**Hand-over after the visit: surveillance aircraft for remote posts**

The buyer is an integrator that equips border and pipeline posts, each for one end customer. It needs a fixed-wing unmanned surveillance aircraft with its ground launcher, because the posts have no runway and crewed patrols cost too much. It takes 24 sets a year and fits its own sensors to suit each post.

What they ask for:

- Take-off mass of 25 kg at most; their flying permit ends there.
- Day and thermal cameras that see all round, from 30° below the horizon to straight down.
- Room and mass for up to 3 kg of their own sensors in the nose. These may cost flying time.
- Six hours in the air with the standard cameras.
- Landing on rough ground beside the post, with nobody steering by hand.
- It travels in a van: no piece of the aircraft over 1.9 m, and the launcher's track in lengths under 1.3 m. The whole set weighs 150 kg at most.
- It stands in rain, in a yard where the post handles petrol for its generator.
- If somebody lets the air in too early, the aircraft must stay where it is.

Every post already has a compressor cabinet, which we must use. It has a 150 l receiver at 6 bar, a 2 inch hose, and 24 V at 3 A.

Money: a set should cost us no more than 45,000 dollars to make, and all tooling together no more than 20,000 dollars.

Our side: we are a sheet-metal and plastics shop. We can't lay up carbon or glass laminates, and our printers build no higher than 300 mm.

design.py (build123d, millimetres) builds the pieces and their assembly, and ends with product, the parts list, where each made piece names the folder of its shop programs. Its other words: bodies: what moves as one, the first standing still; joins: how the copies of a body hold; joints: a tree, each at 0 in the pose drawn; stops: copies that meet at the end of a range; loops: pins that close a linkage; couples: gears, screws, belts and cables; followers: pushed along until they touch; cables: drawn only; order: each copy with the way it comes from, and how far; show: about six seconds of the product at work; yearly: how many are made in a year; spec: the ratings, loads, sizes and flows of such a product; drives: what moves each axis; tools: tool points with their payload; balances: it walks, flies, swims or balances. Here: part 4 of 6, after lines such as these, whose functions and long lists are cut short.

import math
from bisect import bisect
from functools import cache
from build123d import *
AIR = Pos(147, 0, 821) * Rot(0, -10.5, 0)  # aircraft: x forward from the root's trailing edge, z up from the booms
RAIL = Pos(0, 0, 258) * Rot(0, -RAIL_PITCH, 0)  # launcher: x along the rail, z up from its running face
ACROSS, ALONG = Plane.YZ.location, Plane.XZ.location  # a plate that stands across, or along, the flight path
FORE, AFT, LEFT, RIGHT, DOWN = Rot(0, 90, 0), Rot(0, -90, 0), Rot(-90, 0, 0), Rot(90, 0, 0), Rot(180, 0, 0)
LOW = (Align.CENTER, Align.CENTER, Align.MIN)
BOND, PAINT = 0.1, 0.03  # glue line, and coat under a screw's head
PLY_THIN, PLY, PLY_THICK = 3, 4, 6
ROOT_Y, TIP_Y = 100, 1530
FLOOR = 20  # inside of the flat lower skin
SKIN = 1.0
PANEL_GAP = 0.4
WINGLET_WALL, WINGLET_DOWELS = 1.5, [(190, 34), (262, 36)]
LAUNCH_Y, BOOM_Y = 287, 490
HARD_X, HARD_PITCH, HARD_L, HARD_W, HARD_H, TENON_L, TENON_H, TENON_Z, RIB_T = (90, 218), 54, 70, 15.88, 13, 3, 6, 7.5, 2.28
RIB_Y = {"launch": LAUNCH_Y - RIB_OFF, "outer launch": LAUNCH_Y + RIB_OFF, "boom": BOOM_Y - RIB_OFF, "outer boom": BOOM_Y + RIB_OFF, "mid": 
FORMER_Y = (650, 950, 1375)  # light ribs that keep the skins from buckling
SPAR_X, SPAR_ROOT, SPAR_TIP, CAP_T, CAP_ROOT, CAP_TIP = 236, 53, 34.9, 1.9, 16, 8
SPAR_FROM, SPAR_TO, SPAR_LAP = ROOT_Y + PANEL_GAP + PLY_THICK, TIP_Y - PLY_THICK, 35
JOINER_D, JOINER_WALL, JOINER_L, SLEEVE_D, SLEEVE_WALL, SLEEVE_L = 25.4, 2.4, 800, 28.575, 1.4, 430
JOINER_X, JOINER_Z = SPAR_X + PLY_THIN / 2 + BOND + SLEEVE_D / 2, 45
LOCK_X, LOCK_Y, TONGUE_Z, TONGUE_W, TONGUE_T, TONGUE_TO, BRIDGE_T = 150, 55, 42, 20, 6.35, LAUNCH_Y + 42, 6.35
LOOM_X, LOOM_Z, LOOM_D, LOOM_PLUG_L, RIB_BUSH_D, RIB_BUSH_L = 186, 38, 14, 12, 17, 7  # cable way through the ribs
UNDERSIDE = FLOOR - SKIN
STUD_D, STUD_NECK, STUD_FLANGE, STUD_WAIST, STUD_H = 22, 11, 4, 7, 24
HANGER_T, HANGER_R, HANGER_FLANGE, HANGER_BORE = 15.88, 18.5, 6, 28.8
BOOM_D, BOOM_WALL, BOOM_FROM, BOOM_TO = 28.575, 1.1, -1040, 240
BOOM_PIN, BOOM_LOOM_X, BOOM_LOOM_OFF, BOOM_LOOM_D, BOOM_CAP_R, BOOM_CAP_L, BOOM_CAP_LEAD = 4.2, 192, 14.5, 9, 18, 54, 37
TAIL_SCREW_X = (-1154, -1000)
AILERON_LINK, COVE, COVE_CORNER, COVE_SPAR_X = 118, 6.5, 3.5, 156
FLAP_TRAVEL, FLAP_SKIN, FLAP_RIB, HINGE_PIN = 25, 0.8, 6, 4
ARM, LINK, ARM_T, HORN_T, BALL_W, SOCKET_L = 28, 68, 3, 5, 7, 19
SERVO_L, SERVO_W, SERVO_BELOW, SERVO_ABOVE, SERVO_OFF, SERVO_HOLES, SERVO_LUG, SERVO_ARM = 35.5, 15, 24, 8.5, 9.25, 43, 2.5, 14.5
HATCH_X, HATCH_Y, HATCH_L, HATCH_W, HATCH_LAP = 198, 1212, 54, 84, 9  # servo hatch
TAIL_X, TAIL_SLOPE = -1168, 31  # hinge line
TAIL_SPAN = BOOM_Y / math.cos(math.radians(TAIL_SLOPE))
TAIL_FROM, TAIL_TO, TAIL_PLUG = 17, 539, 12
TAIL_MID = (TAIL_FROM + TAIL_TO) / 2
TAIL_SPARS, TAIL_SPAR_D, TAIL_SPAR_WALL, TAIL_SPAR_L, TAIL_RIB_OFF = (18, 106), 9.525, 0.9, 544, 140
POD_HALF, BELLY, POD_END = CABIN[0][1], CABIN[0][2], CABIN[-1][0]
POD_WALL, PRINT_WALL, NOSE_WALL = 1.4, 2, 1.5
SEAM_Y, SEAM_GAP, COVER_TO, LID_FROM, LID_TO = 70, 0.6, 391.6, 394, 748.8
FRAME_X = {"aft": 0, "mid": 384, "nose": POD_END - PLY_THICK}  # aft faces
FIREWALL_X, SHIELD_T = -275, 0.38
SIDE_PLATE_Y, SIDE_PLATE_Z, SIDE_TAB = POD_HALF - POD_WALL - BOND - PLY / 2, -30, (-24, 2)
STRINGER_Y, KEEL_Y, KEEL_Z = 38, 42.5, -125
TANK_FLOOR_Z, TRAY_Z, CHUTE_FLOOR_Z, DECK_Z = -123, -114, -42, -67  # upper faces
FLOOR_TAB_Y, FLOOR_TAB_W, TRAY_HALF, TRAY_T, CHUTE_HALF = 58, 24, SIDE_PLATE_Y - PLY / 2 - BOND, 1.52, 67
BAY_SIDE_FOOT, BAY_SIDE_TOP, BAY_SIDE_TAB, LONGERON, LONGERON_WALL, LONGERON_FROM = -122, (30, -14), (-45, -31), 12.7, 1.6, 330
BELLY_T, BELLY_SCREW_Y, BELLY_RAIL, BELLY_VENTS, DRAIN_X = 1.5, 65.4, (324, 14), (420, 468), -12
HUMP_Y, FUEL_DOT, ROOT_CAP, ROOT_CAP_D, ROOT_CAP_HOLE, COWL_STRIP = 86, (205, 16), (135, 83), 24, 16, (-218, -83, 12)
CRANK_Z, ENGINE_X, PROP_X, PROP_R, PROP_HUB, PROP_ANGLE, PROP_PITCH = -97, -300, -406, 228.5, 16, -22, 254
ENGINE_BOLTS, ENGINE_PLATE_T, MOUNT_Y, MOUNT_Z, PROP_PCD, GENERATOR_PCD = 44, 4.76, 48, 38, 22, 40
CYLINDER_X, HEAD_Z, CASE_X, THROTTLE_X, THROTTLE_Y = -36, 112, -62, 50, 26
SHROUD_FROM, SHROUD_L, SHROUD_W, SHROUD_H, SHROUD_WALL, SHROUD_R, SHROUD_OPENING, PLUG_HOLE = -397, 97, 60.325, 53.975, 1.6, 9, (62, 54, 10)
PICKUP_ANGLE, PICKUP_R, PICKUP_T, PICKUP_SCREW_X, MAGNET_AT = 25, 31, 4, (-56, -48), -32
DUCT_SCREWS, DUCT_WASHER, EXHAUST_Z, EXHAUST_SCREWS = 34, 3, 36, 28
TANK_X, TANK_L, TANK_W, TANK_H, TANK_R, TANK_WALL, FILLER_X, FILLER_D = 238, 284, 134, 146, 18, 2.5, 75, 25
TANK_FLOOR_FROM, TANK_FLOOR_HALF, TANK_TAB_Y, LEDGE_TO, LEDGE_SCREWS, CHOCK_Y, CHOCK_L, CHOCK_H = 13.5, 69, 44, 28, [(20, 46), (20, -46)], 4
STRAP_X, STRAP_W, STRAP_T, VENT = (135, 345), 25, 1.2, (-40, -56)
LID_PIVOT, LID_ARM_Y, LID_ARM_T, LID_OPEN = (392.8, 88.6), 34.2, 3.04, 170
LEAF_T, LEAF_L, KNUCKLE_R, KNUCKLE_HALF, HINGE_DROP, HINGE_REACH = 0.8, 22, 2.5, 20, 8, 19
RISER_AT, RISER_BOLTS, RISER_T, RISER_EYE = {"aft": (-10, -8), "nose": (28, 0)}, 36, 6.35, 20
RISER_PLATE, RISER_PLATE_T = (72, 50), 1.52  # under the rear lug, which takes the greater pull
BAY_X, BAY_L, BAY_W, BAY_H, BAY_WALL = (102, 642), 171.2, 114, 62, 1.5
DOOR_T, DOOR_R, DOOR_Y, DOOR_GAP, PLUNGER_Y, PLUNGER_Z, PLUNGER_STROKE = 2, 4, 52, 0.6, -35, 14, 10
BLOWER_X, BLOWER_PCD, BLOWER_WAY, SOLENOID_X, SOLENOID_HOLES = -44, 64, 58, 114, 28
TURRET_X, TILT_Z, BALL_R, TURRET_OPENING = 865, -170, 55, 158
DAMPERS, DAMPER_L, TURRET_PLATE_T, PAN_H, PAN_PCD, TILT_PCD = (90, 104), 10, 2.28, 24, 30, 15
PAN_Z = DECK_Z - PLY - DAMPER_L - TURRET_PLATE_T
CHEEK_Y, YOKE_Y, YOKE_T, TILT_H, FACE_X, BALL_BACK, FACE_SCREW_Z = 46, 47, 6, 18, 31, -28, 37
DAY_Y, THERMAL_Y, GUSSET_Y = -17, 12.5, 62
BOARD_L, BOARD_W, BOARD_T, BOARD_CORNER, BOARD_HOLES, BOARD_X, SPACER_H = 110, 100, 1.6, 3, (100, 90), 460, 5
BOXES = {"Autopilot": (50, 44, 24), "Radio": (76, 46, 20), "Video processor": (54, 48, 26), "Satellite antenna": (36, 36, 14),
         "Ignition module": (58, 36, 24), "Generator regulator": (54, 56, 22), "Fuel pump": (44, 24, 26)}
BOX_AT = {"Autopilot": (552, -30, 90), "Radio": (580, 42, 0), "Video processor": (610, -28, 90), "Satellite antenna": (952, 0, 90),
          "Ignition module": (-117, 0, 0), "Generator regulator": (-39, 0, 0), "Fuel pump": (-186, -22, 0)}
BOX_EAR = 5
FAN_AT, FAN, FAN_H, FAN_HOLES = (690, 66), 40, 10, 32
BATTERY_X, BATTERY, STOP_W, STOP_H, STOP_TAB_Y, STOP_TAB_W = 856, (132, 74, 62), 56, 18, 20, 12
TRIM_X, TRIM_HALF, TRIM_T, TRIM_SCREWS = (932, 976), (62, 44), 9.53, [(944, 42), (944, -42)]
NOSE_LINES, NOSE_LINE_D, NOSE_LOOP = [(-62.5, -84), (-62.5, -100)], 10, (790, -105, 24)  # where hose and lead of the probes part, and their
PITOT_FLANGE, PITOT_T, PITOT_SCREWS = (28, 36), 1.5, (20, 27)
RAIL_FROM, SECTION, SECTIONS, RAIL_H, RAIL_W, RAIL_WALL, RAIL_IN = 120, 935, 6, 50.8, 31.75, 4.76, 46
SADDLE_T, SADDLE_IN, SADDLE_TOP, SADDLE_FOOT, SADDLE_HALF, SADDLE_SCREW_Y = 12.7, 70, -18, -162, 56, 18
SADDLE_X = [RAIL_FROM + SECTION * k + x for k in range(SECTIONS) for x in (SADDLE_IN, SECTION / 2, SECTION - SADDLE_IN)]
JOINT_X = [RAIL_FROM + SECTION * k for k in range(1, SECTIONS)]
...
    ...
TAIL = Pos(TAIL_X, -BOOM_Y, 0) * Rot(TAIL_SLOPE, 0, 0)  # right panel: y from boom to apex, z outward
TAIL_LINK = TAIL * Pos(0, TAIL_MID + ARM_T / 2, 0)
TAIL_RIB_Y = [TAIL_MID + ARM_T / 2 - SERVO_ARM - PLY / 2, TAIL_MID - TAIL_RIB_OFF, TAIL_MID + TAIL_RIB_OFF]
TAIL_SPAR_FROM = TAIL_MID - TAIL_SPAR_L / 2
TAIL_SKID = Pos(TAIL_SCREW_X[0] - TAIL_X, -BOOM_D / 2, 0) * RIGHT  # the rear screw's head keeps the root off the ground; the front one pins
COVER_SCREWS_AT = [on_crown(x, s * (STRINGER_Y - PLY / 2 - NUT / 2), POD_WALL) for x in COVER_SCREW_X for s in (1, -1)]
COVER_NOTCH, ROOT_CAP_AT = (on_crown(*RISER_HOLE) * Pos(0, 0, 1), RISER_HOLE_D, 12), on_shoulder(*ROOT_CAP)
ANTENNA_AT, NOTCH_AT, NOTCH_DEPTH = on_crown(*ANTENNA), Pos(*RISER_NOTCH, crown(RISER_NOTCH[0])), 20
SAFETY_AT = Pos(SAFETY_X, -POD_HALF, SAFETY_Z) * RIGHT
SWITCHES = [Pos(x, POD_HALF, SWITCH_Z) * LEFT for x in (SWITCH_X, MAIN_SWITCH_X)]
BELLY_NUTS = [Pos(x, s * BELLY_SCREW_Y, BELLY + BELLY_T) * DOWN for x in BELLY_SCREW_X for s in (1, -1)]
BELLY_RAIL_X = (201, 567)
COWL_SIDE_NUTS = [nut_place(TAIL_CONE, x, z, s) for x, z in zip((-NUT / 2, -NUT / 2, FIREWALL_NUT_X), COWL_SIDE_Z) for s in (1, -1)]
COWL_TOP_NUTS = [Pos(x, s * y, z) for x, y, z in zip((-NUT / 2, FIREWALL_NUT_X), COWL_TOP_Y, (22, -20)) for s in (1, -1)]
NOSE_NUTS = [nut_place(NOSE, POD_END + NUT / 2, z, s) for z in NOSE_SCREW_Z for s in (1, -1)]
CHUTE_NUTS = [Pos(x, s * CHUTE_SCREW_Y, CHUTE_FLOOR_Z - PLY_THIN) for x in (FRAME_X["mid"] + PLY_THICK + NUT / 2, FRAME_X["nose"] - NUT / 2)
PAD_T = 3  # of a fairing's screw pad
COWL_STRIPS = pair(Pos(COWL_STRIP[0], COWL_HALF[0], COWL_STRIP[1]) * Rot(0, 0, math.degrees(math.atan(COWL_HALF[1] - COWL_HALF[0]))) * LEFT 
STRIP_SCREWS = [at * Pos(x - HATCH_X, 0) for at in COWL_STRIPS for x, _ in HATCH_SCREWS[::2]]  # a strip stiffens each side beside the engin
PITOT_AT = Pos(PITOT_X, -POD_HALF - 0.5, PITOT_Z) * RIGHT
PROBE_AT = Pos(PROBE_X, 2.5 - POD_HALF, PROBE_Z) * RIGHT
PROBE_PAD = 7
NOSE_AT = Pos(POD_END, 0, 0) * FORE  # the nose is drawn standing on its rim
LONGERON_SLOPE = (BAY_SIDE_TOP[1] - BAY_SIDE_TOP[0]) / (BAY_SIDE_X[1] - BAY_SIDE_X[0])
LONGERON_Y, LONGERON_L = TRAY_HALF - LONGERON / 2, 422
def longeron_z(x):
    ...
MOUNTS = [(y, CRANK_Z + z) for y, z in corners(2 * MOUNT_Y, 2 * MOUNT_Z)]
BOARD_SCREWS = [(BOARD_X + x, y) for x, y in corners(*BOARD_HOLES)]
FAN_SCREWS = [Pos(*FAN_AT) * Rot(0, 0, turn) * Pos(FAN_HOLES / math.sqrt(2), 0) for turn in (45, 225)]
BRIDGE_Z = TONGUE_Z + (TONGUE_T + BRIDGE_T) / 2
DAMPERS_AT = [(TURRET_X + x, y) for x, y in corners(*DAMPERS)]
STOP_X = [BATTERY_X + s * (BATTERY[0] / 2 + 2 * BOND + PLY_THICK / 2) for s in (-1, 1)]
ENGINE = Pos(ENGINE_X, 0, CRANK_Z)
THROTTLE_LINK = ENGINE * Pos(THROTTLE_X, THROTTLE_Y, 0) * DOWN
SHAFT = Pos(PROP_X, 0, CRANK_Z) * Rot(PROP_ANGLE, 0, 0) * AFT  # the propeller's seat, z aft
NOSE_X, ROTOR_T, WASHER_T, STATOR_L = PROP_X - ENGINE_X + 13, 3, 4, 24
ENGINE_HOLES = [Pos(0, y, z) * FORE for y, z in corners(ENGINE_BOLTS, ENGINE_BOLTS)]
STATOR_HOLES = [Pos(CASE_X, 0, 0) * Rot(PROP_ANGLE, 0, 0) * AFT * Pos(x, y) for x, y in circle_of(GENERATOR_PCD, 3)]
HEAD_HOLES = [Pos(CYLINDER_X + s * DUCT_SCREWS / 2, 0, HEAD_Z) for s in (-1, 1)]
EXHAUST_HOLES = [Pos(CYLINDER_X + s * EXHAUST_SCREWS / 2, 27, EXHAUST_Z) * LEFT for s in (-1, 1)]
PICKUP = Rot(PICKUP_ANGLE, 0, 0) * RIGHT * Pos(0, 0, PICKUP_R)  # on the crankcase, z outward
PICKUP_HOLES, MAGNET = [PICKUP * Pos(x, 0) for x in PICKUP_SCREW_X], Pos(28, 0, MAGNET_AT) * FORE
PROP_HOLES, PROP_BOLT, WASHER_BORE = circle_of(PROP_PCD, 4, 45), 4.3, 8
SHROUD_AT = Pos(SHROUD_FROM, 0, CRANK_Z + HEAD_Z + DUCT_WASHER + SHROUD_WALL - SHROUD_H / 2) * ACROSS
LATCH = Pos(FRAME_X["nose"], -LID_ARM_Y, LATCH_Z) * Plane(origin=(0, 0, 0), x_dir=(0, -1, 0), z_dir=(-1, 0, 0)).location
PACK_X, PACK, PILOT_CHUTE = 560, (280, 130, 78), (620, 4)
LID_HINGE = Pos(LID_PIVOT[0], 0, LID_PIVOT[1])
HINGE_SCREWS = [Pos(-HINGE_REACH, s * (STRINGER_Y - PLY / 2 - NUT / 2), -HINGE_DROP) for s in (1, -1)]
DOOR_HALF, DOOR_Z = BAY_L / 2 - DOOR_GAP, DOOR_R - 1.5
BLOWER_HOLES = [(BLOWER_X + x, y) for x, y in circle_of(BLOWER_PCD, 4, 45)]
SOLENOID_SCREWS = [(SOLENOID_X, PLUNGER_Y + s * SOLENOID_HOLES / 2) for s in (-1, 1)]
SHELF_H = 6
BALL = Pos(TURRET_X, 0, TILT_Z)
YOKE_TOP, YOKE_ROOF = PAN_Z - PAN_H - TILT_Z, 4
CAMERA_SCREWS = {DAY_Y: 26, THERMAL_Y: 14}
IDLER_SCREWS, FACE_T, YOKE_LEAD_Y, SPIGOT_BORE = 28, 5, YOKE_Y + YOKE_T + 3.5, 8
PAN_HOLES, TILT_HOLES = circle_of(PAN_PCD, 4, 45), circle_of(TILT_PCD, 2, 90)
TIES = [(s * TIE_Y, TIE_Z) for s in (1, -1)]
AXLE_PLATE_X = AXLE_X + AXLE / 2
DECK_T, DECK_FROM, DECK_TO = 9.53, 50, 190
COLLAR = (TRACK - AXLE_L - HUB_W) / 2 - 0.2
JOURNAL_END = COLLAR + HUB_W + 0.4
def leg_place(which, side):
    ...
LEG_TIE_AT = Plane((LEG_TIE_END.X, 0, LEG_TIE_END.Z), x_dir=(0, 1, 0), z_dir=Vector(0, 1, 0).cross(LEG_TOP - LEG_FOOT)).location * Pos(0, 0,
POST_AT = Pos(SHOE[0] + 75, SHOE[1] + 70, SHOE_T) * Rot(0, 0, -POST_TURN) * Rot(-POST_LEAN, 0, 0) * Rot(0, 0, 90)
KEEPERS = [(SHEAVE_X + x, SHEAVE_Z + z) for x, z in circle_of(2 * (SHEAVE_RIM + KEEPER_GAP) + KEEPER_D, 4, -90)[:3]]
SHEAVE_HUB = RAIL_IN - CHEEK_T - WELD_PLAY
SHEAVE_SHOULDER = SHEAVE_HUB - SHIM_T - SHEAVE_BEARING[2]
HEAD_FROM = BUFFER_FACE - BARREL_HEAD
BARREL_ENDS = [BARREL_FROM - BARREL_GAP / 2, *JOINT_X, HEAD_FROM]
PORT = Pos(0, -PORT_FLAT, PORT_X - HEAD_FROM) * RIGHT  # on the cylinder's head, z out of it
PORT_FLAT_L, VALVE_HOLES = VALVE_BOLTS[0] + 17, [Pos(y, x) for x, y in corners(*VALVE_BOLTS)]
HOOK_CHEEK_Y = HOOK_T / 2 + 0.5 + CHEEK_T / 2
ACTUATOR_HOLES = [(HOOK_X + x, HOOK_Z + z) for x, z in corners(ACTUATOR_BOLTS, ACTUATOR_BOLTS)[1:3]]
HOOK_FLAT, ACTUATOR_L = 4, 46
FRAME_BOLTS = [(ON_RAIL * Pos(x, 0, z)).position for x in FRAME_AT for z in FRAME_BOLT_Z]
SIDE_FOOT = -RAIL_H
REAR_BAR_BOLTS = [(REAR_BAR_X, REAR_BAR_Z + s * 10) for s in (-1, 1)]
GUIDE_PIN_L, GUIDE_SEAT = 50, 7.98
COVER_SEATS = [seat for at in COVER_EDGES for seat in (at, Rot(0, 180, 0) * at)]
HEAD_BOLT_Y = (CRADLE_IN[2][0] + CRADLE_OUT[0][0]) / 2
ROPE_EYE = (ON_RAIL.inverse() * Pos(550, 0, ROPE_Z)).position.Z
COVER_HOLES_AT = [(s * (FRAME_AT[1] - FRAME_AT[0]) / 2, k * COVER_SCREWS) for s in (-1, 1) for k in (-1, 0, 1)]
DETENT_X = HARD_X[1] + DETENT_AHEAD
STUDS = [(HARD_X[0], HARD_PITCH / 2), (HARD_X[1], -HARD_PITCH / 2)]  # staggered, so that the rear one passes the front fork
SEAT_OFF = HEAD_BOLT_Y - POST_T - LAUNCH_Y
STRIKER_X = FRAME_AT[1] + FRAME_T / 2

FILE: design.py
# ================================================================ standard parts
@cache
def make_screw(standard, size, length):
    across, high, key = HEADS[standard][size]
    r, tip = size / 2, 0.8 * size if standard == "TAPPING" else min(0.12 * size, 0.6)
    head = {"ISO4762": [(across / 2, 0.9 * high), (0.45 * across, high)], "ISO7380": [(across / 2, 0.15 * high), (0.45 * across, 0.4 * high), (0.2 * across, high)],
            "TAPPING": [(across / 2, 0.57 * high), (0.33 * across, high)]}[standard]
    with BuildPart() as part:
        add(turned([(0, -length), (0.2 * r if standard == "TAPPING" else r - tip, -length), (r, tip - length), (r, 0), (across / 2, 0), *head, (0, high)]))
        with BuildSketch(Plane.XY.offset(high)):
            RegularPolygon(key / 2, 6, major_radius=False)
        extrude(amount=-0.55 * high, mode=Mode.SUBTRACT)
    return part.part


@cache
def make_set_screw(size, length):
    with BuildPart() as part:
        add(turned([(0, -length), (0.35 * size, -length), (size / 2, 0.15 * size - length), (size / 2, 0), (0, 0)]))
        with BuildSketch():
            RegularPolygon(size / 4, 6, major_radius=False)
        extrude(amount=-3, mode=Mode.SUBTRACT)
    return part.part


@cache
def make_nut(size):
    flats, high = NUTS[size]
    with BuildPart() as part:
        with BuildSketch():
            RegularPolygon(flats / 2, 6, major_radius=False)
        extrude(amount=0.74 * high)
        Cylinder(0.45 * flats, high, align=LOW)
        bore([Pos(0, 0, high)], size, high)
    return part.part


@cache
def make_thin_nut(size, flats, high):
    with BuildPart() as part:
        with BuildSketch():
            RegularPolygon(flats / 2, 6, major_radius=False)
            Circle(size / 2, mode=Mode.SUBTRACT)
        extrude(amount=high)
    return part.part


@cache
def make_pin(diameter, length):
    r, lead = diameter / 2, 0.1 * diameter
    return turned([(0, 0), (r - lead, 0), (r, lead), (r, length - lead), (r - lead, length), (0, length)])


@cache
def make_o_ring(inside):
    with BuildPart() as part:
        Torus((inside + CORD) / 2, CORD / 2)
    return part.part


@cache
def make_ring(inside, outside, start, end):
    """Washers, spacers, inserts, bearing rings and, with no bore, rods."""
    return turned([(inside / 2, start), (outside / 2, start), (outside / 2, end), (inside / 2, end)])


# ================================================================ places
def in_air(*places):
    return [AIR * place for place in places]


def on_rail(*places):
    return [RAIL * place for place in places]


def wings(*places, flat="z"):
    """Places on the left and their images on the right; all the left ones come first."""
    return in_air(*(pair(place, flat)[k] for k in (0, 1) for place in places))


def linked(place, flat="y"):
    """A part of each linkage: left and right aileron, left and right ruddervator, throttle."""
    return in_air(*pair(WING_LINK * place, flat), *pair(TAIL_LINK * place, flat), THROTTLE_LINK * place)


def rib_at(y):
    return wings(Pos(0, y, 0) * ALONG)


def rail_sides(*places, flat="z"):
    return on_rail(*(pair(place, flat)[k] for k in (0, 1) for place in places))


def bays(*places):
    return in_air(*(Pos(x, 0, BELLY + BELLY_T) * Rot(0, 0, turn) * place for x, turn in zip(BAY_X, (0, 180)) for place in places))


CHORD_PLANES, AILERONS, RUDDERS = wings(CHORD_PLANE, flat="y"), wings(AILERON, flat="y"), wings(TAIL * Pos(0, TAIL_MID, 0), flat="y")
SERVO_SEAT = Pos(LINK, -SERVO_ARM, 0) * LEFT
SERVOS = [*linked(SERVO_SEAT), AIR * LATCH]
EYES = [Pos(x, BALL_W / 2, -ARM) * LEFT for x in (0, LINK)]
FORMERS, METAL_RIBS = ("Inner former", "Middle former", "Outer former"), ("Launch rib", "Outer launch rib", "Boom rib", "Outer boom rib")
CAP_SLOPE = math.degrees(math.atan((SPAR_ROOT - SPAR_TIP) / (TIP_Y - ROOT_Y)))
BOOM_AT = Pos(BOOM_FROM, BOOM_Y, 0) * FORE
FLOOR_Z = {"Avionics tray-1": TRAY_Z, "Nose deck-1": DECK_Z, "Engine floor-1": KEEL_Z + PLY}
FLOOR_T = dict(zip(FLOOR_Z, (TRAY_T, PLY, PLY)))
BOX_FLOOR = dict(zip(BOXES, [*["Avionics tray-1"] * 3, "Nose deck-1", *["Engine floor-1"] * 3]))
BOX_PLACES = {name: Pos(x, y, FLOOR_Z[BOX_FLOOR[name]]) * Rot(0, 0, turn) for name, (x, y, turn) in BOX_AT.items()}
SERVO_CARRIERS = {"Servo rib-1": PLY, "Servo rib-2": PLY, "Tail rib-1": PLY, "Tail rib-4": PLY, "Keel-1": PLY, "Nose frame-1": PLY_THICK}
NUT_PLATES = [*((on, at * Pos(-SERVO_OFF, 0, -ply) * Rot(0, 0, turn) * Pos(SERVO_HOLES / 2, 0)) for at, (on, ply) in zip(SERVOS, SERVO_CARRIERS.items()) for turn in (0, 180)),
              *((BOX_FLOOR[name], AIR * at * Rot(0, 0, turn) * Pos(BOXES[name][0] / 2 + BOX_EAR, 0, -FLOOR_T[BOX_FLOOR[name]])) for name, at in BOX_PLACES.items() for turn in (0, 180)),
              *(("Avionics tray-1", AIR * Pos(0, 0, TRAY_Z - TRAY_T) * at) for at in (*(Pos(x, y) for x, y in BOARD_SCREWS), *FAN_SCREWS)),
              *(("Floor ledge-1", AIR * Pos(x, y, TANK_FLOOR_Z + PLY_THICK) * DOWN) for x, y in LEDGE_SCREWS)]
RISERS = [Pos(FRAME_X["aft"] + PLY_THICK + RISER_PLATE_T + RISER_T / 2, *RISER_AT["aft"]) * ACROSS, Pos(FRAME_X["nose"] - RISER_T / 2, *RISER_AT["nose"]) * Rot(0, 0, 180) * ACROSS]
PAN, TILT, IDLER = Pos(TURRET_X, 0, PAN_Z) * DOWN, BALL * Pos(0, YOKE_Y, 0) * RIGHT, BALL * Pos(0, -YOKE_Y - YOKE_T, 0) * RIGHT
STUDS_AT = wings(*(Pos(x, LAUNCH_Y + y, UNDERSIDE) * DOWN for x, y in STUDS), flat="y")
HANGERS = wings(*(Pos(x, BOOM_Y, 0) * ACROSS for x in HARD_X))
BOOM_END, BOOM_SOCKET = Pos(BOOM_TO, BOOM_Y, 0) * AFT, Pos(BOOM_TO + PANEL_GAP, BOOM_Y, 0) * AFT
LONGERON_AT = Pos(LONGERON_FROM, LONGERON_Y, longeron_z(LONGERON_FROM)) * Rot(0, -math.degrees(math.atan(LONGERON_SLOPE)), 0) * FORE
AXLE_AT = RAIL * Pos(AXLE_X, -AXLE_L / 2, AXLE_Z) * LEFT
POSTS = pair(POST_AT)
STUBS = [AXLE_AT * Pos(0, 0, AXLE_L) * Rot(0, 0, 180), AXLE_AT * DOWN, *(at * Pos(0, 0, POST_L) for at in POSTS)]
WHEELS = [at * Pos(0, 0, (COLLAR + JOURNAL_END) / 2) for at in STUBS]
PADS = on_rail(*(Pos(SADDLE_X[k], 0, SADDLE_FOOT - SHOE_T / 2) for k in LEG_SADDLES))
BARRELS = on_rail(*(Pos(x + BARREL_GAP / 2, 0, BARREL_Z) * ACROSS for x in BARREL_ENDS[:-1]))
COUPLINGS, HEAD_AT = on_rail(*(Pos(x, 0, BARREL_Z) * ACROSS for x in JOINT_X)), RAIL * Pos(HEAD_FROM, 0, BARREL_Z) * ACROSS
PISTON_AT, EYE_AT, BUFFER_AT = HEAD_AT * Pos(0, 0, -HEAD_SPIGOT), AIR * Pos(STRIKER_X, 0, ROPE_EYE) * ACROSS, RAIL * Pos(BUFFER_FACE, 0, BUFFER_Z) * ACROSS
TERMINALS = [PISTON_AT, EYE_AT * Pos(0, 0, STRIKER_T + 10)]  # the striker's is set between two nuts, to the rope's length
ROLLERS_AT = rail_sides(*(Pos(x, SIDE_Y, z) * RIGHT for x, z in ROLLERS), flat="y")
DETENTS = wings(Pos(DETENT_X, HEAD_BOLT_Y - 1.5 * POST_T, DETENT_Z) * LEFT, flat="y")
ACTUATOR_AT = RAIL * Pos(HOOK_X, -HOOK_CHEEK_Y - CHEEK_T / 2, HOOK_Z) * ALONG
PANELS = in_air(*(Pos(sum(FRAME_AT) / 2, 0, 0) * ACROSS * seat for seat in COVER_SEATS))
SIDE_OUT = SIDE_Y + SIDE_T
SEAT_AT = Pos(0, LAUNCH_Y, SEAT_TOP - SEAT_T / 2)
JUNCTION_X = SADDLE_X[1] - SADDLE_T / 2
SHEAVE_AT = RAIL * Pos(SHEAVE_X, 0, SHEAVE_Z) * LEFT
SHEAVE_ENDS = [SHEAVE_AT * way * Pos(0, 0, SHEAVE_SHOULDER) for way in (Pos(), DOWN)]

AT = {
    # wings
    "Left upper skin": CHORD_PLANES[:1], "Right upper skin": CHORD_PLANES[1:],
    "Left lower skin": [CHORD_PLANES[0] * DOWN], "Right lower skin": [CHORD_PLANES[1] * DOWN],
    "Root rib": rib_at(SPAR_FROM - PLY_THICK / 2), **{name: rib_at(y) for name, y in zip(METAL_RIBS, RIB_Y.values())}, "Mid rib": rib_at(RIB_Y["mid"]),
    "Aileron rib": rib_at(RIB_Y["aileron"]), "Servo rib": rib_at(SERVO_RIB_Y), "Tip rib": rib_at(TIP_Y - PLY_THICK / 2),
    **{name: rib_at(y) for name, y in zip(FORMERS, FORMER_Y)},
    "Spar web": in_air(Pos(SPAR_X, 0, 0) * ACROSS, Pos(SPAR_X, 0, 0) * Rot(0, 0, 180) * ACROSS),
    "Spar cap": wings(Pos(SPAR_X, SPAR_FROM, FLOOR + BOND + CAP_T / 2), Pos(SPAR_X, SPAR_FROM, FLOOR + spar_depth(SPAR_FROM) - CAP_T / 2) * Rot(-CAP_SLOPE, 0, 0)),
    "Cove spar": in_air(Pos(COVE_SPAR_X, 0, 0) * ACROSS, Pos(COVE_SPAR_X, 0, 0) * Rot(0, 0, 180) * ACROSS),
    "Wing sleeve": wings(Pos(JOINER_X, ROOT_Y + 1, JOINER_Z) * LEFT, flat="y"),
    "Sleeve plug": wings(Pos(JOINER_X, JOINER_L / 2 + 0.5, JOINER_Z) * LEFT, flat="y"),
    "Wing tongue": wings(Pos(LOCK_X, 0, TONGUE_Z)),
    "Wing plug": wings(Pos(LOOM_X, ROOT_Y + PANEL_GAP, LOOM_Z) * LEFT, flat="y"), "Wing socket": wings(Pos(LOOM_X, ROOT_Y, LOOM_Z) * LEFT, flat="y"),
    "Lead sleeve": wings(Pos(HARD_X[1], BOOM_LOOM[1], BOOM_LOOM_OFF) * FORE, flat="y"),
    "Rib bush": wings(*RIB_BUSHES, flat="y"), "Hard point": wings(*(Pos(x, y, FLOOR + BOND) * ACROSS for y in (LAUNCH_Y, BOOM_Y) for x in HARD_X)), "Left wing core": [AIR], "Right wing core": [AIR],
    "Hatch strip": wings(*(Pos(HATCH_X, y, FLOOR + BOND + PLY_THICK / 2) for _, y in HATCH_SCREWS[:2]), flat="y"),
    "Servo hatch": wings(Pos(HATCH_X, HATCH_Y, UNDERSIDE - SKIN / 2)),
    "Hatch screw": wings(*(Pos(x, y, UNDERSIDE - SKIN) * DOWN for x, y in HATCH_SCREWS), flat="y"),
    "Launch stud": STUDS_AT, "Stud screw": [at * Pos(0, 0, STUD_H) for at in STUDS_AT],
    "Boom hanger": HANGERS,
    "Hanger screw": [at * Pos(s * HARD_PITCH / 2, UNDERSIDE - HANGER_FLANGE, 0) * RIGHT for at in HANGERS for s in (-1, 1)],
    "Left winglet": in_air(Pos(0, TIP_Y + BOND, 0)), "Right winglet": in_air(Pos(0, -TIP_Y - BOND, 0)),
    "Winglet dowel": wings(*(Pos(x, TIP_Y - 12, z) * LEFT for x, z in WINGLET_DOWELS), flat="y"),
    "Aileron skin A": [AILERONS[0], AILERONS[1] * DOWN], "Aileron skin B": [AILERONS[0] * DOWN, AILERONS[1]],
    "Aileron inner rib": wings(AILERON * Pos(0, FLAP_RIB / 2, 0) * ALONG),
    "Aileron horn rib": wings(AILERON * Pos(0, AILERON_LINK - FLAP_RIB / 2, 0) * ALONG),
    "Aileron outer rib": wings(AILERON * Pos(0, AILERON_L - FLAP_RIB / 2, 0) * ALONG),
    "Aileron horn": linked(Pos(0, -HORN_T / 2, 0) * ALONG, "z")[:2],
    "Aileron pin": wings(HINGE * Pos(0, -10, 0) * LEFT, HINGE * Pos(0, AILERON_L - 9, 0) * LEFT, flat="y"),
    # servos and linkages
    "Servo": SERVOS, "Servo arm": [*linked(SERVO_SEAT, "x"), AIR * LATCH],
    "Servo screw": [at * Pos(-SERVO_OFF + s * SERVO_HOLES / 2, 0, SERVO_LUG) for at in SERVOS for s in (-1, 1)],
    "Nut plate": [at for _, at in NUT_PLATES],
    "Link ball": [*linked(EYES[0]), *linked(EYES[1])], "Link socket": [*linked(EYES[0]), *linked(EYES[1] * Rot(0, 0, 180))],
    "Link screw": [at for eye in EYES for at in linked(eye * Pos(0, 0, BALL_W / 2))],
    "Pushrod": linked(Pos(LINK - 9, BALL_W / 2, -ARM) * FORE), "Horn insert": linked(Pos(0, 0, -ARM) * LEFT)[:4],
    "Jam nut": [*linked(Pos(SOCKET_L, BALL_W / 2, -ARM) * FORE), *linked(Pos(LINK - SOCKET_L, BALL_W / 2, -ARM) * AFT)],
    # booms and tail
    "Boom": wings(BOOM_AT, flat="y"), "Boom cap": wings(Pos(BOOM_CAP_X, BOOM_Y, 0) * Rot(-135, 0, 0) * FORE, flat="y"),
    "Boom bung": wings(BOOM_END, flat="y"), "Boom plug": wings(BOOM_END, flat="y"), "Boom socket": wings(BOOM_SOCKET, flat="y"),
    "Tail screw": wings(TAIL * TAIL_SKID, Pos(TAIL_SCREW_X[1], -BOOM_Y, -BOOM_D / 2) * DOWN, flat="y"),
    "Boom screw": wings(Pos(HARD_X[1], BOOM_Y + HANGER_R, 0) * LEFT, flat="y"), "Boom nut": wings(Pos(HARD_X[1], BOOM_Y - HANGER_R, 0) * RIGHT, flat="y"),
    "Tail root": wings(TAIL), "Tail apex": in_air(TAIL * Pos(0, TAIL_SPAN, 0) * Rot(-TAIL_SLOPE, 0, 0)),
    "Tail outer skin": RUDDERS, "Tail inner skin": [at * DOWN for at in RUDDERS],
    "Tail rib": wings(*(TAIL * Pos(0, y, 0) * ALONG for y in TAIL_RIB_Y)),
    "Tail spar": wings(*(TAIL * Pos(x, TAIL_SPAR_FROM, 0) * LEFT for x in TAIL_SPARS), flat="y"),
    "Ruddervator skin": [place for at in RUDDERS for place in (at, at * DOWN)],
    "Ruddervator rib": wings(*(TAIL * Pos(0, y, 0) * ALONG for y in (TAIL_FROM + 1 + FLAP_RIB / 2, TAIL_MID, TAIL_TO - 1 - FLAP_RIB / 2))),
    "Ruddervator horn": linked(Pos(0, -HORN_T / 2, 0) * ALONG, "z")[2:4],
    "Ruddervator pin": wings(*(TAIL * Pos(0, y - 10, 0) * LEFT for y in (TAIL_FROM, TAIL_TO)), flat="y"),
    # pod
    "Left pod side": [AIR], "Right pod side": [AIR], "Centre cover": [AIR], "Parachute hatch": [AIR], "Left root fairing": [AIR], "Right root fairing": [AIR],
    "Lower engine fairing": [AIR], "Upper engine fairing": [AIR], "Nose fairing": in_air(NOSE_AT), "Nose cap": [AIR], "Cooling duct": [AIR],
    "Root cap": wings(ROOT_CAP_AT, flat="y"), "Fairing strip": in_air(*(at * Pos(0, 0, -PLY_THICK / 2) for at in COWL_STRIPS)), "Strip screw": in_air(*(at * Pos(0, 0, PAD_T) for at in STRIP_SCREWS)),
    "Belly panel": in_air(Pos(0, 0, BELLY + BELLY_T / 2)), "Belly rail": wings(*(Pos(x, SEAM_Y - 0.5 - PLY / 2, BELLY + BELLY_T) * ALONG for x in BELLY_RAIL_X)),
    "Aft frame": in_air(Pos(FRAME_X["aft"] + PLY_THICK / 2, 0, 0) * ACROSS), "Mid frame": in_air(Pos(FRAME_X["mid"] + PLY_THICK / 2, 0, 0) * ACROSS),
    "Nose frame": in_air(Pos(FRAME_X["nose"] + PLY_THICK / 2, 0, 0) * ACROSS), "Firewall": in_air(Pos(FIREWALL_X + PLY_THICK / 2, 0, 0) * ACROSS),
    "Heat shield": in_air(Pos(FIREWALL_X - SHIELD_T / 2, 0, 0) * ACROSS),
    "Keel": rib_at(KEEL_Y), "Side plate": rib_at(SIDE_PLATE_Y), "Stringer": rib_at(STRINGER_Y), "Deck gusset": rib_at(GUSSET_Y),
    "Bay side": rib_at(SIDE_PLATE_Y), "Longeron": wings(LONGERON_AT, flat="y"), "Battery stop": in_air(*(Pos(x, 0, DECK_Z) * ACROSS for x in STOP_X)),
    "Trim weight": in_air(*(Pos(0, 0, DECK_Z - PLY - k * TRIM_T) for k in (1, 2))), "Trim screw": in_air(*(Pos(x, y, DECK_Z) for x, y in TRIM_SCREWS)),
    "Trim nut": in_air(*(Pos(x, y, DECK_Z - PLY - 2 * TRIM_T) * DOWN for x, y in TRIM_SCREWS)),
    "Floor ledge": in_air(Pos(0, 0, TANK_FLOOR_Z + PLY_THICK / 2)), "Tank chock": wings(Pos(0, CHOCK_Y, TANK_FLOOR_Z) * ALONG),
    "Floor screw": in_air(*(Pos(x, y, TANK_FLOOR_Z - PLY_THICK) * DOWN for x, y in LEDGE_SCREWS)),
    "Engine floor": in_air(Pos(0, 0, KEEL_Z + PLY / 2)), "Tank floor": in_air(Pos(0, 0, TANK_FLOOR_Z - PLY_THICK / 2)), "Avionics tray": in_air(Pos(0, 0, TRAY_Z - TRAY_T / 2)),
    "Parachute floor": in_air(Pos(0, 0, CHUTE_FLOOR_Z - PLY_THIN / 2)), "Nose deck": in_air(Pos(0, 0, DECK_Z - PLY / 2)),
    "Centre sleeve": in_air(Pos(JOINER_X, 0.2 - SIDE_PLATE_Y - PLY / 2, JOINER_Z) * LEFT), "Joiner": in_air(Pos(JOINER_X, -JOINER_L / 2, JOINER_Z) * LEFT),
    "Lock bridge": in_air(Pos(LOCK_X, 0, BRIDGE_Z)), "Lock screw": wings(Pos(LOCK_X, LOCK_Y, BRIDGE_Z + BRIDGE_T / 2), flat="y"),
    "Nut block": in_air(*COWL_SIDE_NUTS, *COWL_TOP_NUTS, *NOSE_NUTS, *CHUTE_NUTS, *(at * Pos(0, 0, -0.06) for at in COVER_SCREWS_AT), *BELLY_NUTS,
                        *(LID_HINGE * at * Pos(0, 0, -LEAF_T) for at in HINGE_SCREWS)),
    "Fairing screw": in_air(*(at * Pos(0, 0, PAD_T) for at in (*COWL_SIDE_NUTS, *COWL_TOP_NUTS, *NOSE_NUTS, *CHUTE_NUTS)), *(at * Pos(0, 0, POD_WALL + PAINT) for at in COVER_SCREWS_AT),
                            *(at * Pos(0, 0, BELLY_T) for at in BELLY_NUTS)),
    "Riser lug": in_air(*RISERS), "Riser plate": in_air(RISERS[0] * Pos(0, 0, -(RISER_T + RISER_PLATE_T) / 2)),
    "Rear riser screw": in_air(*(RISERS[0] * Pos(s * RISER_BOLTS / 2, 0, -RISER_T / 2 - RISER_PLATE_T - PLY_THICK) * DOWN for s in (-1, 1))),
    "Riser screw": in_air(*(RISERS[1] * Pos(s * RISER_BOLTS / 2, 0, -RISER_T / 2 - PLY_THICK) * DOWN for s in (-1, 1))),
    # engine
    "Engine": in_air(ENGINE), "Crankshaft": in_air(SHAFT), "Throttle lever": in_air(THROTTLE_LINK * LEFT), "Silencer": in_air(ENGINE),

    "Silencer screw": in_air(*(ENGINE * at * Pos(0, 0, 4) for at in EXHAUST_HOLES)), "Duct screw": in_air(*(ENGINE * at * Pos(0, 0, DUCT_WASHER + SHROUD_WALL) for at in HEAD_HOLES)),
    "Duct washer": in_air(*(ENGINE * at for at in HEAD_HOLES)), "Cylinder shroud": in_air(SHROUD_AT),
    "Crank pickup": in_air(ENGINE * PICKUP), "Pickup screw": in_air(*(ENGINE * at * Pos(0, 0, PICKUP_T) for at in PICKUP_HOLES)), "Timing magnet": in_air(SHAFT * MAGNET),
    "Generator stator": in_air(ENGINE * Pos(CASE_X, 0, 0) * Rot(PROP_ANGLE, 0, 0) * AFT), "Generator rotor": in_air(SHAFT),
    "Stator screw": in_air(*(ENGINE * at * Pos(0, 0, STATOR_L) for at in STATOR_HOLES)),
    "Propeller": in_air(SHAFT), "Propeller washer": in_air(SHAFT * Pos(0, 0, PROP_HUB)),
    "Propeller screw": in_air(*(SHAFT * Pos(x, y, PROP_HUB + WASHER_T) for x, y in PROP_HOLES)),
    "Engine plate": in_air(ENGINE * Pos(ENGINE_PLATE_T / 2, 0, 0) * ACROSS), "Engine screw": in_air(*(ENGINE * at * Pos(0, 0, ENGINE_PLATE_T) for at in ENGINE_HOLES)),
    "Engine mount": in_air(*(Pos(ENGINE_X + ENGINE_PLATE_T, y, z) * FORE for y, z in MOUNTS)),
    "Mount screw": in_air(*(Pos(x, y, z) * way for x, way in ((FIREWALL_X + PLY_THICK, FORE), (ENGINE_X, AFT)) for y, z in MOUNTS)),
    # fuel, parachute, airbags
    "Fuel tank": in_air(Pos(TANK_X, 0, TANK_FLOOR_Z + TANK_H / 2)), "Tank stopper": in_air(Pos(TANK_X + FILLER_X, 0, TANK_FLOOR_Z + TANK_H)),
    "Tank strap": in_air(*(Pos(x, 0, TANK_FLOOR_Z) * ACROSS for x in STRAP_X)), "Fuel dot": in_air(on_crown(*FUEL_DOT)),
    "Hatch arm": rib_at(LID_ARM_Y), "Hatch hinge": in_air(LID_HINGE), "Hatch leaf": in_air(LID_HINGE), "Hinge screw": in_air(*(LID_HINGE * at for at in HINGE_SCREWS)),
    "Latch screw": in_air(LATCH * Pos(0, ARM, SERVO_ARM - ARM_T) * DOWN), "Parachute": in_air(Pos(PACK_X, 0, CHUTE_FLOOR_Z)), "Safety pin": in_air(SAFETY_AT),
    "Airbag bay": bays(Pos()), "Airbag door": bays(Pos()), "Airbag": bays(Pos()), "Blower": bays(Pos(BLOWER_X, 0, BAY_H)),
    "Blower screw": bays(*(Pos(x, y, BAY_H + 3) for x, y in BLOWER_HOLES)),
    "Door pin": bays(*(Pos(s * (BAY_L / 2 + 7), DOOR_Y, DOOR_Z) * way for s, way in ((1, AFT), (-1, FORE)))),
    "Solenoid": bays(Pos(SOLENOID_X, PLUNGER_Y, SHELF_H)), "Plunger": bays(Pos(SOLENOID_X + 7, PLUNGER_Y, PLUNGER_Z) * AFT),
    "Shelf insert": bays(*(Pos(x, y, SHELF_H) for x, y in SOLENOID_SCREWS)), "Solenoid screw": bays(*(Pos(x, y, SHELF_H + 2) for x, y in SOLENOID_SCREWS)),
    # turret
    "Damper": in_air(*(Pos(x, y, DECK_Z - PLY - DAMPER_L) for x, y in DAMPERS_AT)), "Turret plate": in_air(Pos(TURRET_X, 0, PAN_Z + TURRET_PLATE_T / 2)),
    "Long turret screw": in_air(*(Pos(x, y, DECK_Z) for x, y in DAMPERS_AT), *(PAN * Pos(x, y, PAN_H + YOKE_ROOF) for x, y in PAN_HOLES),
                                *(TILT * Pos(x, y, TILT_H + 3) for x, y in TILT_HOLES),
                                *(BALL * Pos(BALL_BACK - 3, y, s * pitch / 2) * AFT for y, pitch in CAMERA_SCREWS.items() for s in (-1, 1))),
    "Short turret screw": in_air(*(Pos(x, y, PAN_Z) * DOWN for x, y in DAMPERS_AT), *(Pos(TURRET_X + x, y, PAN_Z + TURRET_PLATE_T) for x, y in PAN_HOLES)),
    "Tilt screw": in_air(*(TILT * Pos(x, y, -YOKE_T) * DOWN for x, y in TILT_HOLES)),
    "Pan stator": in_air(PAN), "Pan rotor": in_air(PAN), "Tilt stator": in_air(TILT), "Tilt rotor": in_air(TILT),
    "Turret yoke": in_air(BALL), "Turret ball": in_air(BALL), "Turret face": in_air(BALL), "Tilt spigot": in_air(IDLER),
    "Spigot screw": in_air(*(IDLER * Pos(s * IDLER_SCREWS / 2, 0, 2.5) for s in (-1, 1))),
    "Yoke insert": in_air(*(IDLER * Pos(s * IDLER_SCREWS / 2, 0) for s in (-1, 1))), "Grommet": in_air(IDLER),
    "Tilt bearing inner": in_air(IDLER * Pos(0, 0, -12)), "Tilt bearing outer": in_air(IDLER * Pos(0, 0, -12)),
    "Face screw": in_air(*(BALL * Pos(FACE_X + 2, 0, s * FACE_SCREW_Z) * FORE for s in (-1, 1))),
    "Day camera": in_air(BALL * Pos(BALL_BACK, DAY_Y, 0)), "Thermal camera": in_air(BALL * Pos(BALL_BACK, THERMAL_Y, 0)),
    "Day window": in_air(BALL * Pos(FACE_X + FACE_T - 2, DAY_Y, 0) * FORE), "Thermal window": in_air(BALL * Pos(FACE_X + FACE_T - 2, THERMAL_Y, 0) * FORE),
    # avionics
    "Power board": in_air(Pos(BOARD_X, 0, TRAY_Z + SPACER_H)), "Board spacer": in_air(*(Pos(x, y, TRAY_Z) for x, y in BOARD_SCREWS)),
    "Board screw": in_air(*(Pos(x, y, TRAY_Z + SPACER_H + BOARD_T) for x, y in BOARD_SCREWS)),
    **{name: in_air(at) for name, at in BOX_PLACES.items()},
    "Box screw": in_air(*(at * Pos(s * (BOXES[name][0] / 2 + BOX_EAR), 0, 2) for name, at in BOX_PLACES.items() for s in (-1, 1))),
    "Fan": in_air(Pos(*FAN_AT, TRAY_Z)), "Fan screw": in_air(*(Pos(0, 0, TRAY_Z + FAN_H) * at for at in FAN_SCREWS)),
    "Battery": in_air(Pos(BATTERY_X, 0, DECK_Z)), "Battery strap": in_air(Pos(BATTERY_X, 0, DECK_Z) * ACROSS),
    **{name: in_air(at * Pos(0, 0, -POD_WALL)) for name, at in zip(("Stop switch", "Main switch"), SWITCHES)}, "Switch nut": in_air(*SWITCHES),
    "Rod antenna": in_air(ANTENNA_AT), "Airspeed probe": in_air(PITOT_AT), "Air probe": in_air(PROBE_AT),
    "Fitting nut": in_air(ANTENNA_AT * Pos(0, 0, -POD_WALL - 0.1) * DOWN, PROBE_AT * Pos(0, 0, -PROBE_PAD) * DOWN),
    "Pitot screw": in_air(*(PITOT_AT * Pos(x, y, PITOT_T) for x, y in corners(*PITOT_SCREWS))),
    **{name: in_air(Pos(POD_END, y, z) * FORE) for name, (y, z) in zip(("Hose coupling", "Probe socket"), NOSE_LINES)},
    # launcher
    "Rail tube": rail_sides(*(Pos(RAIL_FROM + SECTION * k, RAIL_IN + RAIL_W / 2, -RAIL_H / 2) * ACROSS for k in range(SECTIONS)), flat="x"),
    "Rail spigot": on_rail(*(at for x in JOINT_X for at in pair(Pos(x, RAIL_IN + RAIL_WALL + SPIGOT_T / 2, -RAIL_H / 2) * ALONG, "z"))),
    "Rail screw": on_rail(*(at for x in JOINT_X for s in (-1, 1) for d in SPIGOT_SCREWS for at in pair(Pos(x + s * d, RAIL_IN, -RAIL_H / 2) * RIGHT))),
    "Saddle": on_rail(*(Pos(x, 0, 0) * ACROSS for x in SADDLE_X)),
    "Splice plate": on_rail(*(Pos(x, 0, SADDLE_TOP + SPLICE_T / 2) for x in JOINT_X)),
    "Splice screw": on_rail(*(Pos(x + u, v, SADDLE_TOP + SPLICE_T) for x in JOINT_X for u, v in corners(2 * SADDLE_IN, 2 * SADDLE_SCREW_Y))),
    "Tie spacer": on_rail(*(Pos(x - SADDLE_IN + SADDLE_T / 2, y, z) * FORE for x in JOINT_X for y, z in TIES)),
    "Tie bolt": on_rail(*(Pos(x - SADDLE_IN - SADDLE_T / 2, y, z) * AFT for x in JOINT_X for y, z in TIES)),
    "Tie nut": on_rail(*(Pos(x + SADDLE_IN + SADDLE_T / 2, y, z) * FORE for x in JOINT_X for y, z in TIES)),
    "Conduit": on_rail(*(Pos(CONDUIT_FROM + SECTION * k, CONDUIT_Y, CONDUIT_Z) * FORE for k in range(SECTIONS))),
    "Conduit sleeve": on_rail(*(Pos(x - CONDUIT_SLEEVE[2] / 2, CONDUIT_Y, CONDUIT_Z) * FORE for x in JOINT_X)), "Conduit band": on_rail(*(Pos(x, CONDUIT_Y, CONDUIT_Z) * FORE for x in BAND_X)),
    "Conduit bush": on_rail(Pos(CONDUIT_FROM, CONDUIT_Y, CONDUIT_Z) * AFT, Pos(CONDUIT_TO, CONDUIT_Y, CONDUIT_Z) * FORE),
    "Conduit screw": on_rail(*(Pos(x, CONDUIT_Y - CONDUIT_D / 2 - 8, CONDUIT_Z) * RIGHT for x in SADDLE_X[1::3])),
    "Rear cheek": rail_sides(Pos(0, RAIL_IN - CHEEK_T / 2, 0) * ALONG), "Front cheek": rail_sides(Pos(0, RAIL_IN - CHEEK_T / 2, 0) * ALONG),
    "Axle plate": on_rail(Pos(AXLE_PLATE_X + CHEEK_T / 2, 0, AXLE_Z) * ACROSS), "Axle": [AXLE_AT],
    "Stay plate": rail_sides(Pos(AXLE_X, STAY_PLATE_Y, AXLE_Z) * ALONG), "Axle stay": on_rail(Pos(AXLE_X + STAY_AT[0], -AXLE_L / 2, AXLE_Z + STAY_AT[1]) * LEFT),
    "Axle bolt": on_rail(*(Pos(AXLE_PLATE_X + CHEEK_T, s * AXLE_BOLT_Y, AXLE_Z) * FORE for s in (1, -1))),
    "Axle spacer": on_rail(*(Pos(AXLE_X + AXLE / 2 - AXLE_WALL, s * AXLE_BOLT_Y, AXLE_Z) * AFT for s in (1, -1))),
    "Axle lever": on_rail(Pos(AXLE_X - AXLE / 2 - 0.5, AXLE_BOLT_Y, AXLE_Z) * Rot(-48, 0, 0) * AFT), "Axle nut": on_rail(Pos(AXLE_X - AXLE / 2 - 0.5, -AXLE_BOLT_Y, AXLE_Z) * AFT),
    "Stub axle": STUBS, "Tyre": WHEELS, "Rim": WHEELS,
    "Stub bolt": [at * Pos(0, AXLE / 2, -d) * LEFT for at in STUBS for d in STUB_BOLTS], "Stub nut": [at * Pos(0, -AXLE / 2, -d) * RIGHT for at in STUBS for d in STUB_BOLTS],
    "Wheel washer": [at * Pos(0, 0, JOURNAL_END) for at in STUBS], "Wheel screw": [at * Pos(0, 0, JOURNAL_END + 2.5) for at in STUBS],
    "Foot plate": [Pos(FOOT_X, 0, FOOT_T / 2)], "Foot lug": pair(Pos(FOOT_X, FOOT_GAP + CHEEK_T / 2, 0) * ALONG, "z"), "Foot gusset": pair(Pos(FOOT_X, 0, 0) * ACROSS, "z"),
    "Foot bolt": [Pos(FOOT_X, -FOOT_GAP - CHEEK_T, FOOT_PIVOT) * RIGHT],
    "Pivot nut": [Pos(FOOT_X, FOOT_GAP + CHEEK_T, FOOT_PIVOT) * LEFT, RAIL * Pos(SHEAVE_X, RAIL_IN, SHEAVE_Z) * LEFT],
    "Leg collar": [leg_place(0, side) * Pos(0, 0, LEG_COLLAR_UP) for side in (1, -1)],
    "Left leg": [leg_place(0, 1)], "Right leg": [leg_place(0, -1)], "Left brace": [leg_place(1, 1)], "Right brace": [leg_place(1, -1)],
    "Leg tie": [LEG_TIE_AT], "Leg pad": PADS, "Pad screw": [at * Pos(0, s * SADDLE_SCREW_Y, -SHOE_T / 2) * DOWN for at in PADS for s in (-1, 1)],
    "Shoe": pair(Pos(*SHOE, SHOE_T / 2), "z"), "Wheel post": POSTS,
    "Buffer plate": on_rail(Pos(BUFFER_X, 0, 0) * ACROSS), "Buffer": [BUFFER_AT], "Buffer rod": [BUFFER_AT], "Buffer cap": [BUFFER_AT],
    "Buffer screw": on_rail(*(Pos(BUFFER_FACE - 12, s * BUFFER_BOLTS / 2, BUFFER_Z) * AFT for s in (-1, 1))),
    "Sheave": [SHEAVE_AT], "Sheave axle": [SHEAVE_AT], "Sheave bearing inner": SHEAVE_ENDS, "Sheave bearing outer": SHEAVE_ENDS,
    "Sheave shim": [at * Pos(0, 0, SHEAVE_BEARING[2]) for at in SHEAVE_ENDS], "Pivot bush": [Pos(FOOT_X, 0, FOOT_PIVOT) * LEFT],
    "Sheave bolt": on_rail(Pos(SHEAVE_X, -RAIL_IN, SHEAVE_Z) * RIGHT),
    "Rope keeper": on_rail(*(Pos(x, -SHEAVE_HUB, z) * LEFT for x, z in KEEPERS)),
    "Keeper bolt": on_rail(*(Pos(x, -RAIL_IN, z) * RIGHT for x, z in KEEPERS)), "Keeper nut": on_rail(*(Pos(x, RAIL_IN, z) * LEFT for x, z in KEEPERS)),
    "End barrel": BARRELS[:1], "Barrel": BARRELS[1:-1], "Cylinder": BARRELS[-1:], "Cylinder cap": BARRELS[:1],
    "Barrel coupling": COUPLINGS, "Coupling seal": [at * Pos(0, 0, COUPLING_RING[1]) for at in COUPLINGS],
    "Cylinder head": [HEAD_AT], "Head seal": [HEAD_AT * Pos(0, 0, HEAD_RING[1])], "Rope seal": [HEAD_AT * Pos(0, 0, BARREL_HEAD)],
    "Cylinder screw": [HEAD_AT * Pos(x, y, BARREL_HEAD + BUFFER_T) for x, y in BARREL_BOLTS],
    "Piston": [PISTON_AT], "Piston seal": [PISTON_AT], "Piston washer": [PISTON_AT * Pos(0, 0, -PISTON_WEB) * DOWN],
    "Rope terminal": TERMINALS, "Terminal nut": [PISTON_AT * Pos(0, 0, -PISTON_WEB - 2.5) * DOWN, EYE_AT * DOWN],
    "Launch valve": [HEAD_AT * PORT], "Valve screw": [HEAD_AT * PORT * at * Pos(0, 0, 10) for at in VALVE_HOLES],
    "Junction box": on_rail(Pos(JUNCTION_X, 0, 0)), "Junction screw": on_rail(*(Pos(JUNCTION_X + SADDLE_T, y, z) * FORE for y, z in JUNCTION_HOLES)),
    "Hook deck": on_rail(Pos(0, 0, -DECK_T / 2)), "Hook cheek": rail_sides(Pos(0, HOOK_CHEEK_Y, 0) * ALONG), "Hook": on_rail(Pos(HOOK_X, 0, HOOK_Z) * ALONG),
    "Hook pin": on_rail(Pos(HOOK_X + HOOK_PIN_AT[0], HOOK_CHEEK_Y + CHEEK_T / 2 + 0.5, HOOK_Z + HOOK_PIN_AT[1]) * LEFT),
    "Hook actuator": [ACTUATOR_AT], "Hook shaft": [ACTUATOR_AT], "Actuator screw": [ACTUATOR_AT * Pos(x - HOOK_X, z - HOOK_Z, ACTUATOR_L) for x, z in ACTUATOR_HOLES],
    # carriage and cradle
    "Carriage side": rail_sides(Pos(0, GUIDE_Y, 0) * ALONG),
    "Track roller": ROLLERS_AT, "Roller stud": ROLLERS_AT, "Roller nut": [at * Pos(0, 0, -SIDE_T) * DOWN for at in ROLLERS_AT],
    "Guide roller": rail_sides(*(Pos(x, GUIDE_Y, GUIDE_Z) for x in GUIDE_X), flat="y"), "Guide pin": rail_sides(*(Pos(x, GUIDE_Y, SIDE_FOOT + 0.5) for x in GUIDE_X), flat="y"),
    "Rear bar": on_rail(Pos(REAR_BAR_X, 0, REAR_BAR_Z) * ACROSS), "Rear bar screw": rail_sides(*(Pos(x, SIDE_OUT, z) * LEFT for x, z in REAR_BAR_BOLTS), flat="y"),
    "Carriage flag": on_rail(Pos(0, -SIDE_OUT - COVER_T / 2, 0) * ALONG), "Flag screw": on_rail(*(Pos(x, -SIDE_OUT - COVER_T, GUIDE_Z) * RIGHT for x in FLAG_SCREWS)),
    "Cradle frame": in_air(*(Pos(x, 0, 0) * ACROSS for x in FRAME_AT)), "Frame screw": rail_sides(*(Pos(p.X, SIDE_OUT, p.Z) * LEFT for p in FRAME_BOLTS), flat="y"),
    "Cradle panel": PANELS, "Panel screw": [at * Pos(x, y, COVER_T) for at in PANELS for x, y in COVER_HOLES_AT],
    "Arm head": rib_at(HEAD_BOLT_Y), "Cradle post": rib_at(HEAD_BOLT_Y - POST_T),
    "Head screw": wings(*(Pos(x + s * FRAME_T / 2, HEAD_BOLT_Y, z) * way for x, s, way in zip(FRAME_AT, (-1, 1), (AFT, FORE)) for z in HEAD_BOLT_Z), flat="y"),
    "Post screw": wings(*(Pos(x, HEAD_BOLT_Y + POST_T / 2, PIVOT_Z) * LEFT for x in PIVOT_X), flat="y"),
    "Wing seat": wings(SEAT_AT), "Seat screw": wings(*(SEAT_AT * Pos(x, SEAT_OFF, SEAT_T / 2) for x in SEAT_SCREW_X), flat="y"),
    "Detent": DETENTS, "Detent pin": DETENTS, "Adjusting nut": [EYE_AT * Pos(0, 0, STRIKER_T)],
    "Striker": in_air(Pos(STRIKER_X + STRIKER_T / 2, 0, 0) * ACROSS), "Striker screw": in_air(*(Pos(STRIKER_X - FRAME_T, y, z) * AFT for y, z in STRIKER_BOLTS)),
}

# Screws by their job: standard, size, length. Class 8.8 or better; those without a lock nut are set with medium threadlocker
SCREWS = {
    "Hatch screw": ("TAPPING", 2.2, 9.5), "Stud screw": ("ISO4762", 6, 35), "Hanger screw": ("ISO4762", 6, 16), "Servo screw": ("ISO7380", 3, 12),
    "Link screw": ("ISO7380", 3, 10), "Boom screw": ("ISO4762", 4, 45), "Lock screw": ("ISO4762", 5, 12), "Fairing screw": ("ISO7380", 3, 8),
    "Rear riser screw": ("ISO7380", 5, 16), "Riser screw": ("ISO7380", 5, 12), "Silencer screw": ("ISO4762", 4, 12), "Duct screw": ("ISO7380", 4, 12), "Stator screw": ("ISO4762", 3, 30),
    "Propeller screw": ("ISO4762", 4, 30), "Engine screw": ("ISO4762", 5, 16), "Mount screw": ("ISO4762", 5, 12), "Latch screw": ("ISO7380", 3, 10),
    "Blower screw": ("ISO7380", 3, 10), "Solenoid screw": ("ISO7380", 3, 6), "Long turret screw": ("ISO7380", 3, 8), "Short turret screw": ("ISO7380", 3, 6),
    "Tilt screw": ("ISO7380", 3, 10), "Spigot screw": ("ISO7380", 3, 6), "Face screw": ("TAPPING", 2.2, 9.5), "Board screw": ("ISO7380", 3, 16),
    "Box screw": ("ISO7380", 3, 10), "Splice screw": ("ISO7380", 6, 16), "Tie bolt": ("ISO4762", 10, 170), "Axle bolt": ("ISO4762", 10, 75),
    "Stub bolt": ("ISO4762", 8, 65), "Wheel screw": ("ISO4762", 10, 20), "Foot bolt": ("ISO4762", 12, 130), "Pad screw": ("ISO4762", 6, 20),
    "Buffer screw": ("ISO4762", 10, 25), "Sheave bolt": ("ISO4762", 12, 110), "Cylinder screw": ("ISO4762", 8, 35), "Valve screw": ("ISO4762", 6, 20), "Junction screw": ("ISO4762", 6, 25),
    "Actuator screw": ("ISO4762", 5, 55), "Rear bar screw": ("ISO7380", 6, 30), "Flag screw": ("ISO7380", 5, 12),
    "Frame screw": ("ISO7380", 8, 35), "Panel screw": ("ISO7380", 5, 10), "Head screw": ("ISO7380", 6, 25), "Post screw": ("ISO7380", 10, 25),
    "Seat screw": ("ISO7380", 6, 16), "Striker screw": ("ISO4762", 8, 35), "Rail screw": ("ISO7380", 10, 25), "Keeper bolt": ("ISO4762", 8, 110),
    "Tail screw": ("TAPPING", 2.2, 6.5), "Strip screw": ("TAPPING", 2.2, 9.5), "Pitot screw": ("TAPPING", 2.2, 9.5), "Floor screw": ("ISO7380", 3, 16), "Fan screw": ("ISO7380", 3, 16),
    "Pickup screw": ("ISO7380", 3, 10), "Hinge screw": ("ISO7380", 3, 6), "Trim screw": ("ISO4762", 5, 35),
}
LOCK_NUTS = {"Boom nut": 4, "Fitting nut": 6, "Tie nut": 10, "Axle nut": 10, "Stub nut": 8, "Pivot nut": 12, "Roller nut": 12, "Keeper nut": 8, "Terminal nut": 10, "Trim nut": 5}
PINS = {"Winglet dowel": (6, 24), "Aileron pin": (4, 20), "Ruddervator pin": (4, 20), "Door pin": (3, 16), "Guide pin": (8, GUIDE_PIN_L)}

if __name__ == "__main__":
    assembly = Compound(children=[
        AT["Left upper skin"][0] * make_left_upper_skin(),  # Left upper skin-1
        AT["Right upper skin"][0] * make_right_upper_skin(),  # Right upper skin-1
        AT["Left lower skin"][0] * make_left_lower_skin(),  # Left lower skin-1
        AT["Right lower skin"][0] * make_right_lower_skin(),  # Right lower skin-1
        *[at * make_root_rib() for at in AT["Root rib"]],  # Root rib
        *[at * make_launch_rib() for at in AT["Launch rib"]],  # Launch rib
        *[at * make_outer_launch_rib() for at in AT["Outer launch rib"]],  # Outer launch rib
        *[at * make_boom_rib() for at in AT["Boom rib"]],  # Boom rib
        *[at * make_outer_boom_rib() for at in AT["Outer boom rib"]],  # Outer boom rib
        *[at * make_mid_rib() for at in AT["Mid rib"]],  # Mid rib
        *[at * make_aileron_rib() for at in AT["Aileron rib"]],  # Aileron rib
        *[at * make_servo_rib() for at in AT["Servo rib"]],  # Servo rib
        *[at * make_tip_rib() for at in AT["Tip rib"]],  # Tip rib
        *[at * make_inner_former() for at in AT["Inner former"]],  # Inner former
        *[at * make_middle_former() for at in AT["Middle former"]],  # Middle former
        *[at * make_outer_former() for at in AT["Outer former"]],  # Outer former
        *[at * make_spar_web() for at in AT["Spar web"]],  # Spar web
        *[at * make_spar_cap() for at in AT["Spar cap"]],  # Spar cap
        *[at * make_cove_spar() for at in AT["Cove spar"]],  # Cove spar
        *[at * make_wing_sleeve() for at in AT["Wing sleeve"]],  # Wing sleeve
        *[at * make_sleeve_plug() for at in AT["Sleeve plug"]],  # Sleeve plug
        *[at * make_wing_tongue() for at in AT["Wing tongue"]],  # Wing tongue
        *[at * make_wing_plug() for at in AT["Wing plug"]],  # Wing plug
        *[at * make_wing_socket() for at in AT["Wing socket"]],  # Wing socket
        *[at * make_ring(3, CLEAR[4] + 0.2, -HANGER_T / 2, HANGER_T / 2) for at in AT["Lead sleeve"]],  # Lead sleeve
        *[at * make_rib_bush() for at in AT["Rib bush"]],  # Rib bush
        *[at * make_hard_point() for at in AT["Hard point"]],  # Hard point
        AT["Left wing core"][0] * make_left_wing_core(),  # Left wing core-1
        AT["Right wing core"][0] * make_right_wing_core(),  # Right wing core-1
        *[at * make_hatch_strip() for at in AT["Hatch strip"]],  # Hatch strip
        *[at * make_servo_hatch() for at in AT["Servo hatch"]],  # Servo hatch
        *[at * make_screw(*SCREWS["Hatch screw"]) for at in AT["Hatch screw"]],  # Hatch screw
        *[at * make_launch_stud() for at in AT["Launch stud"]],  # Launch stud
        *[at * make_screw(*SCREWS["Stud screw"]) for at in AT["Stud screw"]],  # Stud screw
        *[at * make_boom_hanger() for at in AT["Boom hanger"]],  # Boom hanger
        *[at * make_screw(*SCREWS["Hanger screw"]) for at in AT["Hanger screw"]],  # Hanger screw
        AT["Left winglet"][0] * make_left_winglet(),  # Left winglet-1
        AT["Right winglet"][0] * make_right_winglet(),  # Right winglet-1
        *[at * make_pin(*PINS["Winglet dowel"]) for at in AT["Winglet dowel"]],  # Winglet dowel
        *[at * make_aileron_skin_a() for at in AT["Aileron skin A"]],  # Aileron skin A
        *[at * make_aileron_skin_b() for at in AT["Aileron skin B"]],  # Aileron skin B
